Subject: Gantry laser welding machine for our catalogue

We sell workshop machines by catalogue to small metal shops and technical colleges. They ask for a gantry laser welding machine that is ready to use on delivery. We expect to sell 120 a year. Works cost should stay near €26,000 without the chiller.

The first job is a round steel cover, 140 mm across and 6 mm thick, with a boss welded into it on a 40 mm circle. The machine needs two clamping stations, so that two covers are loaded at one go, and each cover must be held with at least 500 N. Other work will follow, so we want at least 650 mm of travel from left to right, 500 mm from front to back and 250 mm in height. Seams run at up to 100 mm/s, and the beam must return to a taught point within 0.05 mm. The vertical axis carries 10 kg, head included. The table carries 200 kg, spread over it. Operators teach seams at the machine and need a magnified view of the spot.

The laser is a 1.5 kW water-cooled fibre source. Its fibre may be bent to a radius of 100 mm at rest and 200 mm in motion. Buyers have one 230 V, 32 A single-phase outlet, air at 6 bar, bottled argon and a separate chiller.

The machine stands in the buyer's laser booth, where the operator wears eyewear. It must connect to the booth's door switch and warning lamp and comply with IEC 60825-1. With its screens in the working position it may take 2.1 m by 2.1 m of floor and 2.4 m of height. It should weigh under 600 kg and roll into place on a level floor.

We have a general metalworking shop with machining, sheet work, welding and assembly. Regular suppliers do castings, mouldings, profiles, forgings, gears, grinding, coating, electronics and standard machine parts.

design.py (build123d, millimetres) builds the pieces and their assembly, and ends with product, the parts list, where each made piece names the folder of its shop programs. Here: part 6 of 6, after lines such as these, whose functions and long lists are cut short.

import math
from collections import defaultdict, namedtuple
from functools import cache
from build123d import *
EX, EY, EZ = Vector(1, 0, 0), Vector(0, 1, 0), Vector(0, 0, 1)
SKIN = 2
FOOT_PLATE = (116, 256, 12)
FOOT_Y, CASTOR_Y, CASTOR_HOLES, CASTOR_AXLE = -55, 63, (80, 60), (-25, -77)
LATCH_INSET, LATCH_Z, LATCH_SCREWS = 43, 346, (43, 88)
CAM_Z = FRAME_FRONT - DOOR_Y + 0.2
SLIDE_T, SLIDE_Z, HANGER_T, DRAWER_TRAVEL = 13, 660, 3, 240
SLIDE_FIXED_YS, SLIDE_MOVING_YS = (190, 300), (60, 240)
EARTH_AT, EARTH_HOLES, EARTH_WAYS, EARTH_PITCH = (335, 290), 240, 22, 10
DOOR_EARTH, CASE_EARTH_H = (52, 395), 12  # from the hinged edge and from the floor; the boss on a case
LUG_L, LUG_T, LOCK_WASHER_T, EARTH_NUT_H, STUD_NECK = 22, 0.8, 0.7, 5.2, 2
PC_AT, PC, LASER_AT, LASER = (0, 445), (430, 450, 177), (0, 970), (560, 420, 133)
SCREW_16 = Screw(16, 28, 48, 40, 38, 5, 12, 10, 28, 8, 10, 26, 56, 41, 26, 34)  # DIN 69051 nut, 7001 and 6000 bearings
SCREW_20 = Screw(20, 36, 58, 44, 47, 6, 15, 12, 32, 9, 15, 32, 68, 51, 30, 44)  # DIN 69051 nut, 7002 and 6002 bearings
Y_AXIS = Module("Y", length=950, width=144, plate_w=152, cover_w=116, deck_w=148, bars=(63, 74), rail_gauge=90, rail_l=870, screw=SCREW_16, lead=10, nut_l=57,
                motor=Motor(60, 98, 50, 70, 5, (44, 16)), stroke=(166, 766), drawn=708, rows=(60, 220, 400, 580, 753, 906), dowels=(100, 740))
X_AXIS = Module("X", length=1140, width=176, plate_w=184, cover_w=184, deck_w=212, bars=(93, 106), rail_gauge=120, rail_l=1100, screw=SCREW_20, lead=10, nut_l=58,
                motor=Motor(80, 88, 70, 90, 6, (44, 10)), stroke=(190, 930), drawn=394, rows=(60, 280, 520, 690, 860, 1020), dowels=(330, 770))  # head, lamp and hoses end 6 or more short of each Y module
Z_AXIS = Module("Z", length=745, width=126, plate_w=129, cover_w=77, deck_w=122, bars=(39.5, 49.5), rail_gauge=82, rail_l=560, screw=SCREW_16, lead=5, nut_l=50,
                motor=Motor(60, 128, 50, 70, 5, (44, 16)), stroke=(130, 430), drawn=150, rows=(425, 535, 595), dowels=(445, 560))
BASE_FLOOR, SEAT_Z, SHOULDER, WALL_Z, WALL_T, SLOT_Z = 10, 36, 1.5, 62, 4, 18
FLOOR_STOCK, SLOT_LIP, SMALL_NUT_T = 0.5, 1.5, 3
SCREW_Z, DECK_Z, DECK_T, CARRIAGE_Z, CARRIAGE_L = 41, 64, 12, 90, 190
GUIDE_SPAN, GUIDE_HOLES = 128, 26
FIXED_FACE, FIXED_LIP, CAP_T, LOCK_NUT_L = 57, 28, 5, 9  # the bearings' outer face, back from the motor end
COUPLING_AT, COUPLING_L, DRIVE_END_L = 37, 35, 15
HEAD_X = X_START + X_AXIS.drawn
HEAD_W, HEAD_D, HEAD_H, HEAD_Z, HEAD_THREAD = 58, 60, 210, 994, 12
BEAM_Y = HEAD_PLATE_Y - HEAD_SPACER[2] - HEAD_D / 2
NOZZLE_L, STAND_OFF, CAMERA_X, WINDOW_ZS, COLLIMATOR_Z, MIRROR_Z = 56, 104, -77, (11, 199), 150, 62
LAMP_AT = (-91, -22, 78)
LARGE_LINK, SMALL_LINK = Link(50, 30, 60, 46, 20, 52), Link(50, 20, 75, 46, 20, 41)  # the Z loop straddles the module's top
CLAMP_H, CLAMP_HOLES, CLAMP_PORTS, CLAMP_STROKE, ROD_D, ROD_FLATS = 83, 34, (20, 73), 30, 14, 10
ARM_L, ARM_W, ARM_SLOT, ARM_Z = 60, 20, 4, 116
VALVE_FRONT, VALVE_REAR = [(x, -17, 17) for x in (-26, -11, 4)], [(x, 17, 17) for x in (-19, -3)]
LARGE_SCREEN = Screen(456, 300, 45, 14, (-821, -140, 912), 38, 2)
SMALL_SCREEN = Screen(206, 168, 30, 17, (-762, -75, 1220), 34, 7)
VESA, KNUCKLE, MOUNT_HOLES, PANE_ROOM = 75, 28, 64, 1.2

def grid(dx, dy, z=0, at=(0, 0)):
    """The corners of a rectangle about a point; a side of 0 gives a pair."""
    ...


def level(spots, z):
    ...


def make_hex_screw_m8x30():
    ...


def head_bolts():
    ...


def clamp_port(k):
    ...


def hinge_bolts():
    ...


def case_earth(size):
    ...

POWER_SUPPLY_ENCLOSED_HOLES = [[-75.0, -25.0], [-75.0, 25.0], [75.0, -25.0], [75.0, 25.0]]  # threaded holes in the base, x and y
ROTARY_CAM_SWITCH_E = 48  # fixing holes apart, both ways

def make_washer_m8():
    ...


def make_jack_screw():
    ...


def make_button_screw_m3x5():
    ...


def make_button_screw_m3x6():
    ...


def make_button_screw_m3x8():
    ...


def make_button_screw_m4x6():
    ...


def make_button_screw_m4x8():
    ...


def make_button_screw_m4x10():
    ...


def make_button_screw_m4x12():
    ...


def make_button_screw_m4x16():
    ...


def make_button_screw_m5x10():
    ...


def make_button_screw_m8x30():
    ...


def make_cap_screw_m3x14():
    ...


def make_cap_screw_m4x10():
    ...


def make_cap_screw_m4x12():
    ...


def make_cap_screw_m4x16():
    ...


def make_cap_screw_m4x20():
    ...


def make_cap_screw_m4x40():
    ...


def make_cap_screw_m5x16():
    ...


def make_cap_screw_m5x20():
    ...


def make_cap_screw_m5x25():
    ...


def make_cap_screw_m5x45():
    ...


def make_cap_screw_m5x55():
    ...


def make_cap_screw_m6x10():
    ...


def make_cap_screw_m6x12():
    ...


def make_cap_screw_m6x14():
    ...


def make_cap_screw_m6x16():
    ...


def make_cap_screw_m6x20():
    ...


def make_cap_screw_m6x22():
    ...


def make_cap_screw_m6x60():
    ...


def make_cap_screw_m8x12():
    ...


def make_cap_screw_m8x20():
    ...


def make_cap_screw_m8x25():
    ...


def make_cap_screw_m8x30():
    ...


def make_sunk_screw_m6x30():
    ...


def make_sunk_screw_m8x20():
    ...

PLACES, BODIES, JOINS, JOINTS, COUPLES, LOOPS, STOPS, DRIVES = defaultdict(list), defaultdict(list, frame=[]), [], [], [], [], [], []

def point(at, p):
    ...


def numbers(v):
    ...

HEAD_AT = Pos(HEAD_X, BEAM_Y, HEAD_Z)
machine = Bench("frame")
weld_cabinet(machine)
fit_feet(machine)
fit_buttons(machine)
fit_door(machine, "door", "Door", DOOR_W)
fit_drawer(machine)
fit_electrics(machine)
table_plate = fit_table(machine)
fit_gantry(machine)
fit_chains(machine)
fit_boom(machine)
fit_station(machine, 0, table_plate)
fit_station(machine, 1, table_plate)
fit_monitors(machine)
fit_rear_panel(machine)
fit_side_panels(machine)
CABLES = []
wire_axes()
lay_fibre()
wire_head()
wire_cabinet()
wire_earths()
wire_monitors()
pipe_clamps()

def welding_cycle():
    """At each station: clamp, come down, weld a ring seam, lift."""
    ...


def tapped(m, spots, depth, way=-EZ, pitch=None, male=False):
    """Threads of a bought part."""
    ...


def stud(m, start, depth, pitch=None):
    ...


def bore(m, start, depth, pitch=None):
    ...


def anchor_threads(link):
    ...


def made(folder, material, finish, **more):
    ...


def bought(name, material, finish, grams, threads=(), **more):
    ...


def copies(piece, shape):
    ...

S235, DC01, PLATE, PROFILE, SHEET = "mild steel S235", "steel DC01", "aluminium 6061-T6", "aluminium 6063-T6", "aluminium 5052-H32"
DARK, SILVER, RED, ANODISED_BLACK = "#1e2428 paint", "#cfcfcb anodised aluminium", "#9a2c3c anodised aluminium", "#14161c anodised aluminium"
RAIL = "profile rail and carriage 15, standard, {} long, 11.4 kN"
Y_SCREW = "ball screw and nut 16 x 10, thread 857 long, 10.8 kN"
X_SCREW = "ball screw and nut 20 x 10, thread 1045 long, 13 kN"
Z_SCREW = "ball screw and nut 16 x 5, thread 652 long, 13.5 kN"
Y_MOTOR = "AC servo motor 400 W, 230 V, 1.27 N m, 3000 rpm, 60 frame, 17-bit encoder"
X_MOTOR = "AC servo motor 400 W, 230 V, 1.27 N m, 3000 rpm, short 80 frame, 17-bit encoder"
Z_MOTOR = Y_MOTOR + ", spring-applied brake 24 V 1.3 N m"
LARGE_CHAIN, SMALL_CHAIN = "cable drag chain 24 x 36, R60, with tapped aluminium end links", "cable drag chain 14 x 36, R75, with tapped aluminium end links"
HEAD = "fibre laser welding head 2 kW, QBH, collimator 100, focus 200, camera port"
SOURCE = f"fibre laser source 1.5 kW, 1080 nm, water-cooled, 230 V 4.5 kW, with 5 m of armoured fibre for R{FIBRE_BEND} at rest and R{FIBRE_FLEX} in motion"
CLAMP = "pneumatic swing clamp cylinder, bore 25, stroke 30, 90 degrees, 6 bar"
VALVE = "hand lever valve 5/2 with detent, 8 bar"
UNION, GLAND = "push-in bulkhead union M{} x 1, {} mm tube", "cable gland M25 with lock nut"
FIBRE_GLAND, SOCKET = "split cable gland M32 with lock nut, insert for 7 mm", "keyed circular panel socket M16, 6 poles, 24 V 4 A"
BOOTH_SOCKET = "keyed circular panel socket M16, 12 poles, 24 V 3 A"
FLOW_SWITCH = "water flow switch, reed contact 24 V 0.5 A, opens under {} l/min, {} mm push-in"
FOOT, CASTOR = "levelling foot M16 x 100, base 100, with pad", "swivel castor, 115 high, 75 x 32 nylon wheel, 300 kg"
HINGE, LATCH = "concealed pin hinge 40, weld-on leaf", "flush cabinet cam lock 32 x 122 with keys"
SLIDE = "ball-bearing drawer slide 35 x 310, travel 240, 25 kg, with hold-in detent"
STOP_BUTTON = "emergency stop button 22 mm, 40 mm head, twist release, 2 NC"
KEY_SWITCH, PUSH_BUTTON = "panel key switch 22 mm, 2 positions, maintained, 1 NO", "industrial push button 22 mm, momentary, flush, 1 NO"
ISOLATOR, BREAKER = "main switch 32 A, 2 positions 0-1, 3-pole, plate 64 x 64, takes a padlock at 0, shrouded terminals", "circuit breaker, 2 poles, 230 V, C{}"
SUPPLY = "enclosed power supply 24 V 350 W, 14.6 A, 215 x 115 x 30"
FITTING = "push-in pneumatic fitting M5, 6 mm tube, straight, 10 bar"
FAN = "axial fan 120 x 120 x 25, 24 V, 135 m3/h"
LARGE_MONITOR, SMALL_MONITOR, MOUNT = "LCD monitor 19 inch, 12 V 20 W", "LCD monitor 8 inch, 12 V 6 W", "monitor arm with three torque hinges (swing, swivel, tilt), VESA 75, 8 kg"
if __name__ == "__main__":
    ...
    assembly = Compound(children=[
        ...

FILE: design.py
        *copies("Jack screw", make_jack_screw()),  # Jack screw
        *copies("Washer M8", make_washer_m8()),  # Washer M8
        *copies("Button screw M3x5", make_button_screw_m3x5()),  # Button screw M3x5
        *copies("Button screw M3x6", make_button_screw_m3x6()),  # Button screw M3x6
        *copies("Button screw M3x8", make_button_screw_m3x8()),  # Button screw M3x8
        *copies("Button screw M4x6", make_button_screw_m4x6()),  # Button screw M4x6
        *copies("Button screw M4x8", make_button_screw_m4x8()),  # Button screw M4x8
        *copies("Button screw M4x10", make_button_screw_m4x10()),  # Button screw M4x10
        *copies("Button screw M4x12", make_button_screw_m4x12()),  # Button screw M4x12
        *copies("Button screw M4x16", make_button_screw_m4x16()),  # Button screw M4x16
        *copies("Button screw M5x10", make_button_screw_m5x10()),  # Button screw M5x10
        *copies("Button screw M8x30", make_button_screw_m8x30()),  # Button screw M8x30
        *copies("Cap screw M3x14", make_cap_screw_m3x14()),  # Cap screw M3x14
        *copies("Cap screw M4x10", make_cap_screw_m4x10()),  # Cap screw M4x10
        *copies("Cap screw M4x12", make_cap_screw_m4x12()),  # Cap screw M4x12
        *copies("Cap screw M4x16", make_cap_screw_m4x16()),  # Cap screw M4x16
        *copies("Cap screw M4x20", make_cap_screw_m4x20()),  # Cap screw M4x20
        *copies("Cap screw M4x40", make_cap_screw_m4x40()),  # Cap screw M4x40
        *copies("Cap screw M5x16", make_cap_screw_m5x16()),  # Cap screw M5x16
        *copies("Cap screw M5x20", make_cap_screw_m5x20()),  # Cap screw M5x20
        *copies("Cap screw M5x25", make_cap_screw_m5x25()),  # Cap screw M5x25
        *copies("Cap screw M5x45", make_cap_screw_m5x45()),  # Cap screw M5x45
        *copies("Cap screw M5x55", make_cap_screw_m5x55()),  # Cap screw M5x55
        *copies("Cap screw M6x10", make_cap_screw_m6x10()),  # Cap screw M6x10
        *copies("Cap screw M6x12", make_cap_screw_m6x12()),  # Cap screw M6x12
        *copies("Cap screw M6x14", make_cap_screw_m6x14()),  # Cap screw M6x14
        *copies("Cap screw M6x16", make_cap_screw_m6x16()),  # Cap screw M6x16
        *copies("Cap screw M6x20", make_cap_screw_m6x20()),  # Cap screw M6x20
        *copies("Cap screw M6x22", make_cap_screw_m6x22()),  # Cap screw M6x22
        *copies("Cap screw M6x60", make_cap_screw_m6x60()),  # Cap screw M6x60
        *copies("Cap screw M8x12", make_cap_screw_m8x12()),  # Cap screw M8x12
        *copies("Cap screw M8x20", make_cap_screw_m8x20()),  # Cap screw M8x20
        *copies("Cap screw M8x25", make_cap_screw_m8x25()),  # Cap screw M8x25
        *copies("Cap screw M8x30", make_cap_screw_m8x30()),  # Cap screw M8x30
        *copies("Hex screw M8x30", make_hex_screw_m8x30()),  # Hex screw M8x30
        *copies("Sunk screw M6x30", make_sunk_screw_m6x30()),  # Sunk screw M6x30
        *copies("Sunk screw M8x20", make_sunk_screw_m8x20()),  # Sunk screw M8x20
    ])

    product = {
        "name": "Gantry fibre laser welding machine",
        "yearly": 120,
        "pieces": {
            "Frame upright": made("frame_upright", S235, DARK),
            "Side rail": made("side_rail", S235, DARK),
            "Rear rail": made("rear_rail", S235, DARK),
            "Cross rail": made("cross_rail", S235, DARK),
            "Foot plate": made("foot_plate", S235, DARK, threads=tapped(16, [(0, FOOT_Y, FOOT_PLATE[2])], FOOT_PLATE[2])),
            "Side pad": made("side_pad", S235, DARK),
            "Cross pad": made("cross_pad", S235, DARK),
            "Bracket pad": made("bracket_pad", S235, DARK),
            "Panel tab": made("panel_tab", S235, DARK),
            "Slide hanger": made("slide_hanger", DC01, DARK),
            "Cabinet floor": made("cabinet_floor", DC01, DARK),
            "Front panel": made("front_panel", DC01, DARK),
            "Arch liner": made("arch_liner", DC01, DARK),
            "Fascia": made("fascia", DC01, DARK),
            "Left panel": made("left_panel", DC01, DARK),
            "Right panel": made("right_panel", DC01, DARK),
            "Rear panel": made("rear_panel", DC01, DARK),
            "Door": made("door", DC01, "#d3d0bc paint"),
            "Side door": made("side_door", DC01, DARK),
            "Drawer front": made("drawer_front", DC01, "#8f1224 paint"),
            "Drawer tray": made("drawer_tray", DC01, "#8f1224 paint"),
            "Button plate": made("button_plate", "stainless steel 304", "grey steel"),
            "Table plate": made("table_plate", PLATE, "aluminium"),
            "Backplate": made("backplate", "galvanised steel DX51D", "zinc steel"),
            "Interface board": made("interface_board", "FR4", "green plastic"),
            "Post": made("post", PROFILE, SILVER),
            "Post foot": made("post_foot", PLATE, SILVER),
            "Side beam": made("side_beam", PLATE, SILVER),
            "Monitor bracket": made("monitor_bracket", S235, "light grey paint"),
            "Bracket gusset": made("bracket_gusset", S235, "light grey paint"),
            "Monitor post": made("monitor_post", PROFILE, SILVER),
            "Y base": made("y_base", PROFILE, SILVER),
            "X base": made("x_base", PROFILE, SILVER),
            "Z base": made("z_base", PROFILE, SILVER),
            "Y cover": made("y_cover", PROFILE, SILVER),
            "X cover": made("x_cover", PROFILE, SILVER),
            "Z cover": made("z_cover", PROFILE, SILVER),
            "Y end plate": made("y_end_plate", PLATE, RED),
            "X end plate": made("x_end_plate", PLATE, SILVER),
            "Z end plate": made("z_end_plate", PLATE, RED),
            "Y motor plate": made("y_motor_plate", PLATE, RED),
            "X motor plate": made("x_motor_plate", PLATE, RED),
            "Z motor plate": made("z_motor_plate", PLATE, RED),
            "Y carriage": made("y_carriage", PLATE, SILVER),
            "X carriage": made("x_carriage", PLATE, SILVER),
            "Z carriage": made("z_carriage", PLATE, SILVER),
            "Z side cover": made("z_side_cover", PROFILE, SILVER),
            "Cover bar": made("cover_bar", PLATE, SILVER),
            "Z cover bridge": made("z_cover_bridge", PLATE, SILVER),
            "Nut housing 16": made("nut_housing_16", PLATE, SILVER),
            "Nut housing 20": made("nut_housing_20", PLATE, SILVER),
            "Fixed block 16": made("fixed_block_16", PLATE, ANODISED_BLACK),
            "Fixed block 20": made("fixed_block_20", PLATE, ANODISED_BLACK),
            "Idle block 16": made("idle_block_16", PLATE, ANODISED_BLACK),
            "Idle block 20": made("idle_block_20", PLATE, ANODISED_BLACK),
            "Bearing cap 16": made("bearing_cap_16", PLATE, ANODISED_BLACK),
            "Bearing cap 20": made("bearing_cap_20", PLATE, ANODISED_BLACK),
            "Bearing spacer 16": made("bearing_spacer_16", "steel C45", "blackened steel"),
            "Bearing spacer 20": made("bearing_spacer_20", "steel C45", "blackened steel"),
            "Stop block 16": made("stop_block_16", PLATE, SILVER),
            "Stop block 20": made("stop_block_20", PLATE, SILVER),
            "Sensor flag": made("sensor_flag", DC01, "zinc steel"),
            "Z sensor flag": made("z_sensor_flag", DC01, "zinc steel"),
            "Sensor duct": made("sensor_duct", PROFILE, SILVER),
            "Duct cap": made("duct_cap", SHEET, RED),
            "Y saddle": made("y_saddle", PLATE, SILVER),
            "Left bridge foot": made("left_bridge_foot", PLATE, SILVER),
            "Right bridge foot": made("right_bridge_foot", PLATE, SILVER),
            "Bridge upright": made("bridge_upright", PLATE, SILVER),
            "Bridge plate": made("bridge_plate", PLATE, SILVER),
            "X saddle": made("x_saddle", PLATE, SILVER),
            "Z back plate": made("z_back_plate", PLATE, SILVER),
            "Head plate": made("head_plate", PLATE, SILVER),
            "Head spacer": made("head_spacer", PLATE, SILVER),
            "Y chain tray": made("y_chain_tray", SHEET, SILVER),
            "Y tow plate": made("y_tow_plate", S235, "zinc steel"),
            "X chain tray": made("x_chain_tray", SHEET, SILVER),
            "X tow bracket": made("x_tow_bracket", S235, "zinc steel"),
            "Cable support": made("cable_support", S235, "#cfcfcb paint"),
            "Z tow bar": made("z_tow_bar", SHEET, SILVER),
            "Fibre boom": made("fibre_boom", S235, "light grey paint"),
            "Boom foot": made("boom_foot", S235, "light grey paint"),
            "Fixture disc": made("fixture_disc", PLATE, "aluminium"),
            "Nest pillar": made("nest_pillar", "steel C45", "nickel"),
            "Nest": made("nest", PLATE, ANODISED_BLACK),
            "Nest ring": made("nest_ring", PLATE, ANODISED_BLACK),
            "Clamp riser": made("clamp_riser", PLATE, ANODISED_BLACK),
            "Clamp arm": made("clamp_arm", "steel C45", "nickel"),
            "Y rail": bought(RAIL.format(Y_AXIS.rail_l), "bearing steel", "ground steel", 1.45 * Y_AXIS.rail_l),
            "X rail": bought(RAIL.format(X_AXIS.rail_l), "bearing steel", "ground steel", 1.45 * X_AXIS.rail_l),
            "Z rail": bought(RAIL.format(Z_AXIS.rail_l), "bearing steel", "ground steel", 1.45 * Z_AXIS.rail_l),
            "Y guide block": bought(RAIL.format(Y_AXIS.rail_l), "bearing steel", "ground steel", 180, tapped(4, grid(GUIDE_HOLES, GUIDE_HOLES, DECK_Z - SEAT_Z), 6)),
            "X guide block": bought(RAIL.format(X_AXIS.rail_l), "bearing steel", "ground steel", 180, tapped(4, grid(GUIDE_HOLES, GUIDE_HOLES, DECK_Z - SEAT_Z), 6)),
            "Z guide block": bought(RAIL.format(Z_AXIS.rail_l), "bearing steel", "ground steel", 180, tapped(4, grid(GUIDE_HOLES, GUIDE_HOLES, DECK_Z - SEAT_Z), 6)),
            "Y ball screw": bought(Y_SCREW, "bearing steel", "bright steel", 1330, stud(12, Y_AXIS.length - COUPLING_AT, 15, 1)),
            "X ball screw": bought(X_SCREW, "bearing steel", "bright steel", 2520, stud(15, X_AXIS.length - COUPLING_AT, 15, 1)),
            "Z ball screw": bought(Z_SCREW, "bearing steel", "bright steel", 1020, stud(12, Z_AXIS.length - COUPLING_AT, 15, 1)),
            "Y ball nut": bought(Y_SCREW, "bearing steel", "grey steel", 241),
            "X ball nut": bought(X_SCREW, "bearing steel", "grey steel", 400),
            "Z ball nut": bought(Z_SCREW, "bearing steel", "grey steel", 220),
            "Thrust inner ring 16": bought("angular contact ball bearing 7001, 12 x 28 x 8", "bearing steel", "ground steel", 7),
            "Thrust outer ring 16": bought("angular contact ball bearing 7001, 12 x 28 x 8", "bearing steel", "ground steel", 15),
            "Thrust inner ring 20": bought("angular contact ball bearing 7002, 15 x 32 x 9", "bearing steel", "ground steel", 10),
            "Thrust outer ring 20": bought("angular contact ball bearing 7002, 15 x 32 x 9", "bearing steel", "ground steel", 21),
            "Tail inner ring 16": {"bought": "BEARING 6000"},
            "Tail outer ring 16": {"bought": "BEARING 6000"},
            "Tail inner ring 20": {"bought": "BEARING 6002"},
            "Tail outer ring 20": {"bought": "BEARING 6002"},
            "Circlip 16": bought(f"external circlip DIN471 {SCREW_16.tail} x 1", "spring steel", "blackened steel", 0.5, flexible=True),
            "Circlip 20": bought(f"external circlip DIN471 {SCREW_20.tail} x 1", "spring steel", "blackened steel", 0.5, flexible=True),
            "Lock nut 16": bought(f"bearing lock nut M{SCREW_16.journal} x 1 with locking screw", "steel", "blackened steel", 18, bore(SCREW_16.journal, LOCK_NUT_L, LOCK_NUT_L, 1)),
            "Lock nut 20": bought(f"bearing lock nut M{SCREW_20.journal} x 1 with locking screw", "steel", "blackened steel", 18, bore(SCREW_20.journal, LOCK_NUT_L, LOCK_NUT_L, 1)),
            "Coupling 16": bought(f"disc coupling with clamp hubs, 32 x 35, bores {SCREW_16.drive_end} and 14, 6 N m", "aluminium", "aluminium", 65),
            "Coupling 20": bought(f"disc coupling with clamp hubs, 32 x 35, bores {SCREW_20.drive_end} and 14, 6 N m", "aluminium", "aluminium", 65),
            "Y motor": bought(Y_MOTOR, "aluminium", "black paint", 950),
            "X motor": bought(X_MOTOR, "steel", "black paint", 1000),
            "X motor flange": bought(X_MOTOR, "aluminium", "aluminium", 270),
            "X encoder cap": bought(X_MOTOR, "aluminium", "aluminium", 180),
            "Z motor": bought(Z_MOTOR, "aluminium", "black paint", 1400),
            "Y rotor": bought(Y_MOTOR, "steel", "bright steel", 330),
            "X rotor": bought(X_MOTOR, "steel", "bright steel", 330),
            "Z rotor": bought(Z_MOTOR, "steel", "bright steel", 330),
            "Buffer": bought("polyurethane buffer 12 x 10 with M4 stud", "TPU", "black rubber", 2, stud(4, 0, 6)),
            "Axis sensor": bought("inductive proximity sensor 12 x 28 x 8, 24 V NPN, 2.5 mm", "pbt", "black plastic", 8),
            "Large chain link": bought(LARGE_CHAIN, "pa6", "black plastic", 30),
            "Large chain anchor": bought(LARGE_CHAIN, "aluminium", "black paint", 62, anchor_threads(LARGE_LINK)),
            "Small chain link": bought(SMALL_CHAIN, "pa6", "black plastic", 23),
            "Small chain anchor": bought(SMALL_CHAIN, "aluminium", "black paint", 52, anchor_threads(SMALL_LINK)),
            "Cable tie": bought("cable tie 4.8 x 200 on a screw mount M3, nylon, 220 N", "pa66", "black plastic", 2),
            "Fibre clip": bought("cable saddle for 7 mm, rubber-lined, one M3 hole", "pa66", "black plastic", 1),
            "Sleeve holder": bought("conduit holder with lid for 38 mm, M4 insert", "pa66", "black plastic", 9, tapped(4, [(0, 0, 0)], 6, EZ)),
            "Boom plug": bought("end plug for square tube 30 x 2", "HDPE", "black plastic", 4),
            "Head body": bought(HEAD, "aluminium", SILVER, 1900, tapped(6, head_bolts(), HEAD_THREAD, -EY)),
            "Nozzle": bought(HEAD, "stainless steel", "stainless steel", 330),
            "Camera elbow": bought(HEAD, "aluminium", SILVER, 310, tapped(25, [(CAMERA_X, 0, 88)], 6, pitch=0.75) + tapped(6, [LAMP_AT], 8, EY)),
            "Fibre socket": bought(HEAD, "stainless steel", "stainless steel", 600),
            "Fibre plug": bought(HEAD, "stainless steel", "stainless steel", 190),
            "Window drawer": bought(HEAD, "aluminium", "#c8505a paint", 40),
            "Collimator drawer": bought(HEAD, "aluminium", "#d8463e paint", 85),
            "Protective window": bought(HEAD, "glass", "clear", 3),
            "Collimator lens": bought(HEAD, "glass", "clear", 6),
            "Focus lens": bought(HEAD, "glass", "clear", 6),
            "Camera mirror": bought(HEAD, "glass", "clear", 4),
            "Camera lens": bought("C-mount lens 50 mm with laser filter", "aluminium", "black paint", 190, stud(25, 0, 5, 0.75) + stud(25.4, 89, 4, 0.794)),
            "Camera": bought("CCD camera with crosshair, C-mount, 24 V 2 W", "aluminium", "#e23c3c paint", 150, bore(25.4, 6, 6, 0.794)),
            "Gooseneck lamp": bought("gooseneck LED spot lamp 24 V 3 W, M6 stud", "steel", "chrome", 140, tapped(6, [(0, 0, 0)], 7, EY, male=True)),
            "Clamp cylinder": bought(CLAMP, "aluminium", ANODISED_BLACK, 380, tapped(5, grid(CLAMP_HOLES, CLAMP_HOLES), 11, EZ) + tapped(5, [clamp_port(k).position for k in (0, 1)], 6, -EX)),
            "Clamp rod": bought(CLAMP, "steel", "chrome", 110, bore(6, ARM_Z + ARM_SLOT, 13)),
            "Air tee": bought("push-in branch tee M5, 6 mm tube, 10 bar", "brass", "nickel", 12, stud(5, 0, 4)),
            "Fitting body": bought(FITTING, "brass", "nickel", 10.8, stud(5, 0, 4)),
            "Fitting collar": bought(FITTING, "pom", "#5a5fc0 plastic", 0.26),
            "Silencer": bought("sintered exhaust silencer M5 with adjustable needle throttle", "brass", "brass", 6, stud(5, 0, 4)),
            "Valve body": bought(VALVE, "aluminium", "aluminium", 130, tapped(5, VALVE_FRONT, 5, EY) + tapped(5, VALVE_REAR, 5, -EY)),
            "Valve head": bought(VALVE, "pa6", "black plastic", 40),
            "Valve lever": bought(VALVE, "pa6", "black plastic", 15),
            "Air regulator": bought("filter regulator G1/4 with gauge, 0.5 to 8 bar", "aluminium", "grey paint", 320),
            "Gas valve": bought("solenoid valve 2/2 for argon, 24 V 4.8 W, 6 mm push-in", "brass", "brass", 210),
            "Gas flow meter": bought("argon flow meter 2.5 to 25 l/min", "acrylic", "clear", 110),
            "Small union": bought(UNION.format(14, 6), "brass", "nickel", 25, stud(14, 0, 16, 1)),
            "Small union nut": bought(UNION.format(14, 6), "brass", "nickel", 4, bore(14, 4, 4, 1)),
            "Large union": bought(UNION.format(22, 12), "brass", "nickel", 62, stud(22, 0, 16, 1)),
            "Large union nut": bought(UNION.format(22, 12), "brass", "nickel", 10, bore(22, 5, 5, 1)),
            "Large flow switch": bought(FLOW_SWITCH.format(8, 12), "brass", "brass", 240),
            "Small flow switch": bought(FLOW_SWITCH.format(1, 6), "brass", "brass", 200),
            "Mains gland": bought(GLAND, "pa6", "black plastic", 18, stud(25, 0, 10, 1.5)),
            "Gland nut": bought(GLAND, "pa6", "black plastic", 3, bore(25, 6, 6, 1.5)),
            "Fibre gland": bought(FIBRE_GLAND, "pa6", "black plastic", 34, stud(32, 0, 10, 1.5)),

            "Fibre gland nut": bought(FIBRE_GLAND, "pa6", "black plastic", 5, bore(32, 6, 6, 1.5)),
            "Interlock socket": bought(SOCKET, "zinc", "nickel", 14, stud(16, 0, 9, 1)),
            "Socket nut": bought(SOCKET, "zinc", "nickel", 2, bore(16, 3, 3, 1)),
            "Booth socket": bought(BOOTH_SOCKET, "zinc", "nickel", 15, stud(16, 0, 9, 1)),
            "Booth socket nut": bought(BOOTH_SOCKET, "zinc", "nickel", 2, bore(16, 3, 3, 1)),
            "Conduit grommet": bought("rubber grommet for a 36 hole", "rubber", "black rubber", 6),
            "Table grommet": bought("rubber cable bush for a 60 hole, grip 22", "rubber", "black rubber", 34),
            "Drawer grommet": bought("rubber grommet for a 16.5 hole", "rubber", "black rubber", 2),
            "Earth stud": bought("weld stud M6 x 16, ISO 13918 PT, steel 4.8, copper plated", S235, "copper plated steel", 3, stud(6, 16, 16 - STUD_NECK)),
            "Earth lug": bought("crimp ring lug M6 for 6 mm2", "copper", "tin", 2.5),
            "Lock washer": bought("serrated lock washer DIN6798 A6.4", "spring steel", "zinc steel", 0.35),
            "Earth nut": {"bought": "ISO4032 M6"},
            "Clinch nut": {"bought": "CLINCH M4"},
            "Small clinch nut": {"bought": "CLINCH M3"},
            "Table plug": {"bought": "ISO4026 M8x10"},
            "Fan nut": {"bought": "ISO4032 M4"},
            "Levelling foot": bought(FOOT, "steel", "chrome", 900, stud(16, 150, 72)),
            "Foot pad": bought(FOOT, "rubber", "#c8862e plastic", 70),
            "Foot nut": {"bought": "ISO4032 M16"},
            "Castor fork": bought(CASTOR, "zinc steel", "zinc steel", 620),
            "Castor wheel": bought(CASTOR, "pa6", "#b8b4a4 plastic", 155),
            "Hinge post": bought(HINGE, "mild steel", "steel", 18, tapped(3, hinge_bolts(), 6, -EY)),
            "Hinge leaf": bought(HINGE, "mild steel", "steel", 16),
            "Latch housing": bought(LATCH, "zinc", "black paint", 140, tapped(4, [(0, y, 0) for y in LATCH_SCREWS], 5.2, EZ)),
            "Latch barrel": bought(LATCH, "zinc", "chrome", 50, tapped(4, [(0, 0, -CAM_Z - 2.8)], 10, EZ)),
            "Latch cam": bought(LATCH, "steel", "zinc steel", 16),
            "Cam washer": bought("large washer ISO7093 M4, 12 x 1", "steel", "zinc steel", 0.8),
            "Door pad": bought("self-adhesive EPDM foam pad 14 x 40 x 19, soft, ASTM D1056 2A1", "foam", "black rubber", 2),
            "Slide outer rail": bought(SLIDE, "zinc steel", "zinc steel", 190, tapped(4, [(y, 0, 3) for y in SLIDE_FIXED_YS], 3)),
            "Slide inner rail": bought(SLIDE, "zinc steel", "zinc steel", 110, tapped(4, [(y, 0, SLIDE_T) for y in SLIDE_MOVING_YS], 8)),
            "Keyboard": bought("USB keyboard", "ABS", "black plastic", 520),
            "Stop barrel": bought(STOP_BUTTON, "pa6", "black plastic", 14, stud(22, -0.5, 12.5, 1.5)),
            "Stop mushroom": bought(STOP_BUTTON, "pa6", "#d83a30 plastic", 14),
            "Stop nut": bought(STOP_BUTTON, "pa6", "grey plastic", 4, bore(22, -2, 6, 1.5)),
            "Stop contacts": bought(STOP_BUTTON, "pa6", "grey plastic", 28),
            "Key barrel": bought(KEY_SWITCH, "pa6", "black plastic", 12, stud(22, -2, 14, 1.5)),
            "Key lock": bought(KEY_SWITCH, "zinc alloy", "chrome", 24),
            "Key nut": bought(KEY_SWITCH, "pa6", "grey plastic", 2.5, bore(22, -2, 5, 1.5)),
            "Key contacts": bought(KEY_SWITCH, "pa6", "grey plastic", 20),
            "Button barrel": bought(PUSH_BUTTON, "pa66", "chrome", 12, stud(22, -1, 13, 1.5)),
            "Button cap": bought(PUSH_BUTTON, "pc", "#0c7a48 plastic", 2.5),
            "Button nut": bought(PUSH_BUTTON, "pa66", "grey plastic", 3, bore(22, -2, 5, 1.5)),
            "Button contacts": bought(PUSH_BUTTON, "pa66", "grey plastic", 19),
            "Laser source": bought(SOURCE, "steel", "light grey paint", 36000, tapped(6, [case_earth(LASER)], CASE_EARTH_H)),
            "Computer": bought("industrial PC 4U with motion and video cards, 230 V 300 W", "steel", "black paint", 12000, tapped(6, [case_earth(PC)], CASE_EARTH_H)),
            "Servo drive": bought("AC servo drive 400 W, 230 V, 2.8 A, 8.5 A peak, safe torque off, second encoder input for a linear scale", "PC-ABS V0", "dark grey plastic", 1000),
            "Power supply": bought(SUPPLY, "aluminium", "aluminium", 760, tapped(4, level(POWER_SUPPLY_ENCLOSED_HOLES, 0), 4, EZ)),
            "Terminal cover": bought(SUPPLY, "pc", "clear", 2.6),
            "Isolator plate": bought(ISOLATOR, "abs", "yellow plastic", 20),
            "Isolator body": bought(ISOLATOR, "pa6", "black plastic", 165, tapped(4, grid(ROTARY_CAM_SWITCH_E, ROTARY_CAM_SWITCH_E, -SKIN), 12)),
            "Isolator knob": bought(ISOLATOR, "pa6", "red plastic", 16),
            "Mains filter": bought("mains filter 250 V 40 A", "steel", "zinc steel", 420),
            "Earth bar": bought(f"earth bar, {EARTH_WAYS} ways", "brass", "brass", 400),
            "Mounting rail": bought("top-hat rail 35 x 7.5 x 480", "zinc steel", "zinc steel", 170),
            "Terminal row": bought("rail terminal blocks 6 mm2, 8 ways", "pa6", "grey plastic", 120),
            "Safety relay": bought("safety relay 24 V, two channels, monitored reset, 4 NO and 1 NC", "pa6", "yellow plastic", 190),
            "Interface relay": bought("rail relay 24 V, two changeover contacts, 6 A, 14 wide", "pa6", "grey plastic", 60),
            "Contactor": bought("contactor 40 A, 4 poles, 24 V coil, mirror contact", "pa6", "dark grey plastic", 480),
            "Main breaker": bought(BREAKER.format(32) + ", with residual current trip 30 mA, type F", "pa6", "white plastic", 220),
            "Laser breaker": bought(BREAKER.format(25), "pa6", "white plastic", 220),
            "Drive breaker": bought(BREAKER.format(16), "pa6", "white plastic", 220),
            "Control breaker": bought(BREAKER.format(6), "pa6", "white plastic", 220),
            "Low voltage breaker": bought(BREAKER.format(4), "pa6", "white plastic", 220),
            "Wiring duct": bought("slotted wiring duct 40 x 60 with lid", "PVC", "grey plastic", 380),
            "Standoff": {"bought": "STANDOFF M3x12"},
            "Fan frame": bought(FAN, "pbt", "black plastic", 101.5),
            "Fan rotor": bought(FAN, "pbt", "dark grey plastic", 70),
            "Fan leads": bought(FAN, "copper wire in pvc", "black plastic", 0.18),
            "Large monitor": bought(LARGE_MONITOR, "ABS", "black plastic", 1700, tapped(4, grid(VESA, VESA, -LARGE_SCREEN.depth), 8, EZ)),
            "Large screen": bought(LARGE_MONITOR, "glass", "#1440e8 plastic", 900),
            "Small monitor": bought(SMALL_MONITOR, "ABS", "black plastic", 520, tapped(4, grid(VESA, VESA, -SMALL_SCREEN.depth), 8, EZ)),
            "Small screen": bought(SMALL_MONITOR, "glass", "#93a5b2 plastic", 170),
            "Mount foot": bought(MOUNT, "aluminium", "black paint", 80),
            "Mount knuckle": bought(MOUNT, "aluminium", "black paint", 85),
            "Mount head": bought(MOUNT, "aluminium", "black paint", 130),
            "Large mount arm": bought(MOUNT, "aluminium", "black paint", 280),
            "Small mount arm": bought(MOUNT, "aluminium", "black paint", 150),
            "Slot nut": bought("T-slot nut for profile, slot 8, M6, drop-in with ball, steel", "mild steel", "zinc steel", 13.8, bore(6, 1.2, 7.6)),
            "Small slot nut": bought("slot nut M3, 10 x 5.5 x 3", "steel", "zinc steel", 1.1, bore(3, SMALL_NUT_T, SMALL_NUT_T)),
            "Dowel": {"bought": "ISO2338 5x16"},
            "Large dowel": {"bought": "ISO2338 8x32"},
            "Jack screw": {"bought": "ISO4026 M8x12"},
            "Washer M8": {"bought": "ISO7089 M8"},
            "Button screw M3x5": {"bought": "ISO7380 M3x5"},
            "Button screw M3x6": {"bought": "ISO7380 M3x6"},
            "Button screw M3x8": {"bought": "ISO7380 M3x8"},
            "Button screw M4x6": {"bought": "ISO7380 M4x6"},
            "Button screw M4x8": {"bought": "ISO7380 M4x8"},
            "Button screw M4x10": {"bought": "ISO7380 M4x10"},
            "Button screw M4x12": {"bought": "ISO7380 M4x12"},
            "Button screw M4x16": {"bought": "ISO7380 M4x16"},
            "Button screw M5x10": {"bought": "ISO7380 M5x10"},
            "Button screw M8x30": {"bought": "ISO7380 M8x30"},
            "Cap screw M3x14": {"bought": "ISO4762 M3x14"},
            "Cap screw M4x10": {"bought": "ISO4762 M4x10"},
            "Cap screw M4x12": {"bought": "ISO4762 M4x12"},
            "Cap screw M4x16": {"bought": "ISO4762 M4x16"},
            "Cap screw M4x20": {"bought": "ISO4762 M4x20"},
            "Cap screw M4x40": {"bought": "ISO4762 M4x40"},
            "Cap screw M5x16": {"bought": "ISO4762 M5x16"},
            "Cap screw M5x20": {"bought": "ISO4762 M5x20"},
            "Cap screw M5x25": {"bought": "ISO4762 M5x25"},
            "Cap screw M5x45": {"bought": "ISO4762 M5x45"},
            "Cap screw M5x55": {"bought": "ISO4762 M5x55"},
            "Cap screw M6x10": {"bought": "ISO4762 M6x10"},
            "Cap screw M6x12": {"bought": "ISO4762 M6x12"},
            "Cap screw M6x14": {"bought": "ISO4762 M6x14"},
            "Cap screw M6x16": {"bought": "ISO4762 M6x16"},
            "Cap screw M6x20": {"bought": "ISO4762 M6x20"},
            "Cap screw M6x22": {"bought": "ISO4762 M6x22"},
            "Cap screw M6x60": {"bought": "ISO4762 M6x60"},
            "Cap screw M8x12": {"bought": "ISO4762 M8x12"},
            "Cap screw M8x20": {"bought": "ISO4762 M8x20"},
            "Cap screw M8x25": {"bought": "ISO4762 M8x25"},
            "Cap screw M8x30": {"bought": "ISO4762 M8x30"},
            "Hex screw M8x30": {"bought": "ISO4017 M8x30"},
            "Sunk screw M6x30": {"bought": "ISO10642 M6x30"},
            "Sunk screw M8x20": {"bought": "ISO10642 M8x20"},
        },
        "bodies": BODIES,
        "joins": JOINS,
        "joints": JOINTS,
        "stops": STOPS,
        "loops": LOOPS,
        "couples": COUPLES,
        "drives": DRIVES,
        # Z is rated for 10 kg with the head; here all 10 are added to the head
        "tools": [{"on": "Nozzle-1", "at": [HEAD_X, BEAM_Y, HEAD_Z - NOZZLE_L - STAND_OFF], "payload_kg": 10}],
        # Rails
        #   230 V 32 A, 6 mm2: gland, main switch, filter, main breaker with its 30 mA trip, and through both contactors in series to the next two breakers.
        #   230 V 25 A, 4 mm2: laser breaker, to the laser source (20 A).
        #   230 V 16 A, 1.5 mm2: drive breaker and terminal row, to four servo drives (2.8 A each, 8.5 A peak).
        #   230 V 6 A: control breaker, fed ahead of the contactors, to the computer and the 24 V supply.
        #   24 V 4 A: low voltage breaker, to the safety relay with the contactors' coils (0.6 A), the cooling relay and the interface board (fused 2 A).
        #   12 V 3 A: from the computer to both monitors, through the conduit; the small one's supply and video are one lead
        #   Earth, 6 mm2: from the filter to the earth bar, and on to laser source, computer, 24 V supply, four drives, floor, table, three doors, three panels,
        #   both Y modules, bridge and Z module: 20 of its 22 ways. From each drive a core in the motor's cable.
        # Loads and inputs
        #   Y left, Y right, X and Z motors: drives 1 to 4, by 7 mm cables (0.75 mm2); their encoders by 6 mm cables.
        #   Z brake, 0.3 A: Q2 of the board, through a pole of each contactor and of the brake relay, to drive 4's plug and on by a pair in the motor's cable.
        #   Drive 4's brake output holds that relay only while the motor has torque, so a stop, an alarm or a tripped breaker applies the brake.
        #   Twelve sensors: one 5-core harness a module, to J4, J5, J7 and J8 of the board, and on to the motion card.
        #   Gas valve, 0.2 A: Q1 of the board. Fans, 0.4 A, and camera with lamp, 0.2 A: the board's fused 24 V.
        #   Both stop buttons and the booth's door switch (two channels, in series through the booth socket), key switch and the control box's reset: safety relay. Its four contacts open
        #   both safe torque off channels of all drives, which then short their motors' windings, the contactors' coils and the laser's interlock.
        #   The booth's warning lamp: the source's emission contact, on the third pair of the booth socket (IEC 60825-1).
        #   Both flow switches and the chiller's alarm contact, in series: cooling relay, whose contact lies in the laser's interlock too.
        #   Pause button, and start from the control box through the booth socket: J1 of the board. Safety, cooling and brake relay report to the motion card through J6.
        "cables": CABLES,
        "order": machine.steps,
        "show": welding_cycle(),
        "carries": [{"on": ["Table plate-1"], "newtons": 2000}],
        "spec": {"grams": 520000, "volts": 230, "watts": 6700,
                 "flows": [{"of": "argon", "bar": 0.1, "in": numbers(point(HEAD_AT, (0, 32, -16))), "out": numbers(point(HEAD_AT, (0, 0, 2 - NOZZLE_L))), "bore": 3}]},
    }
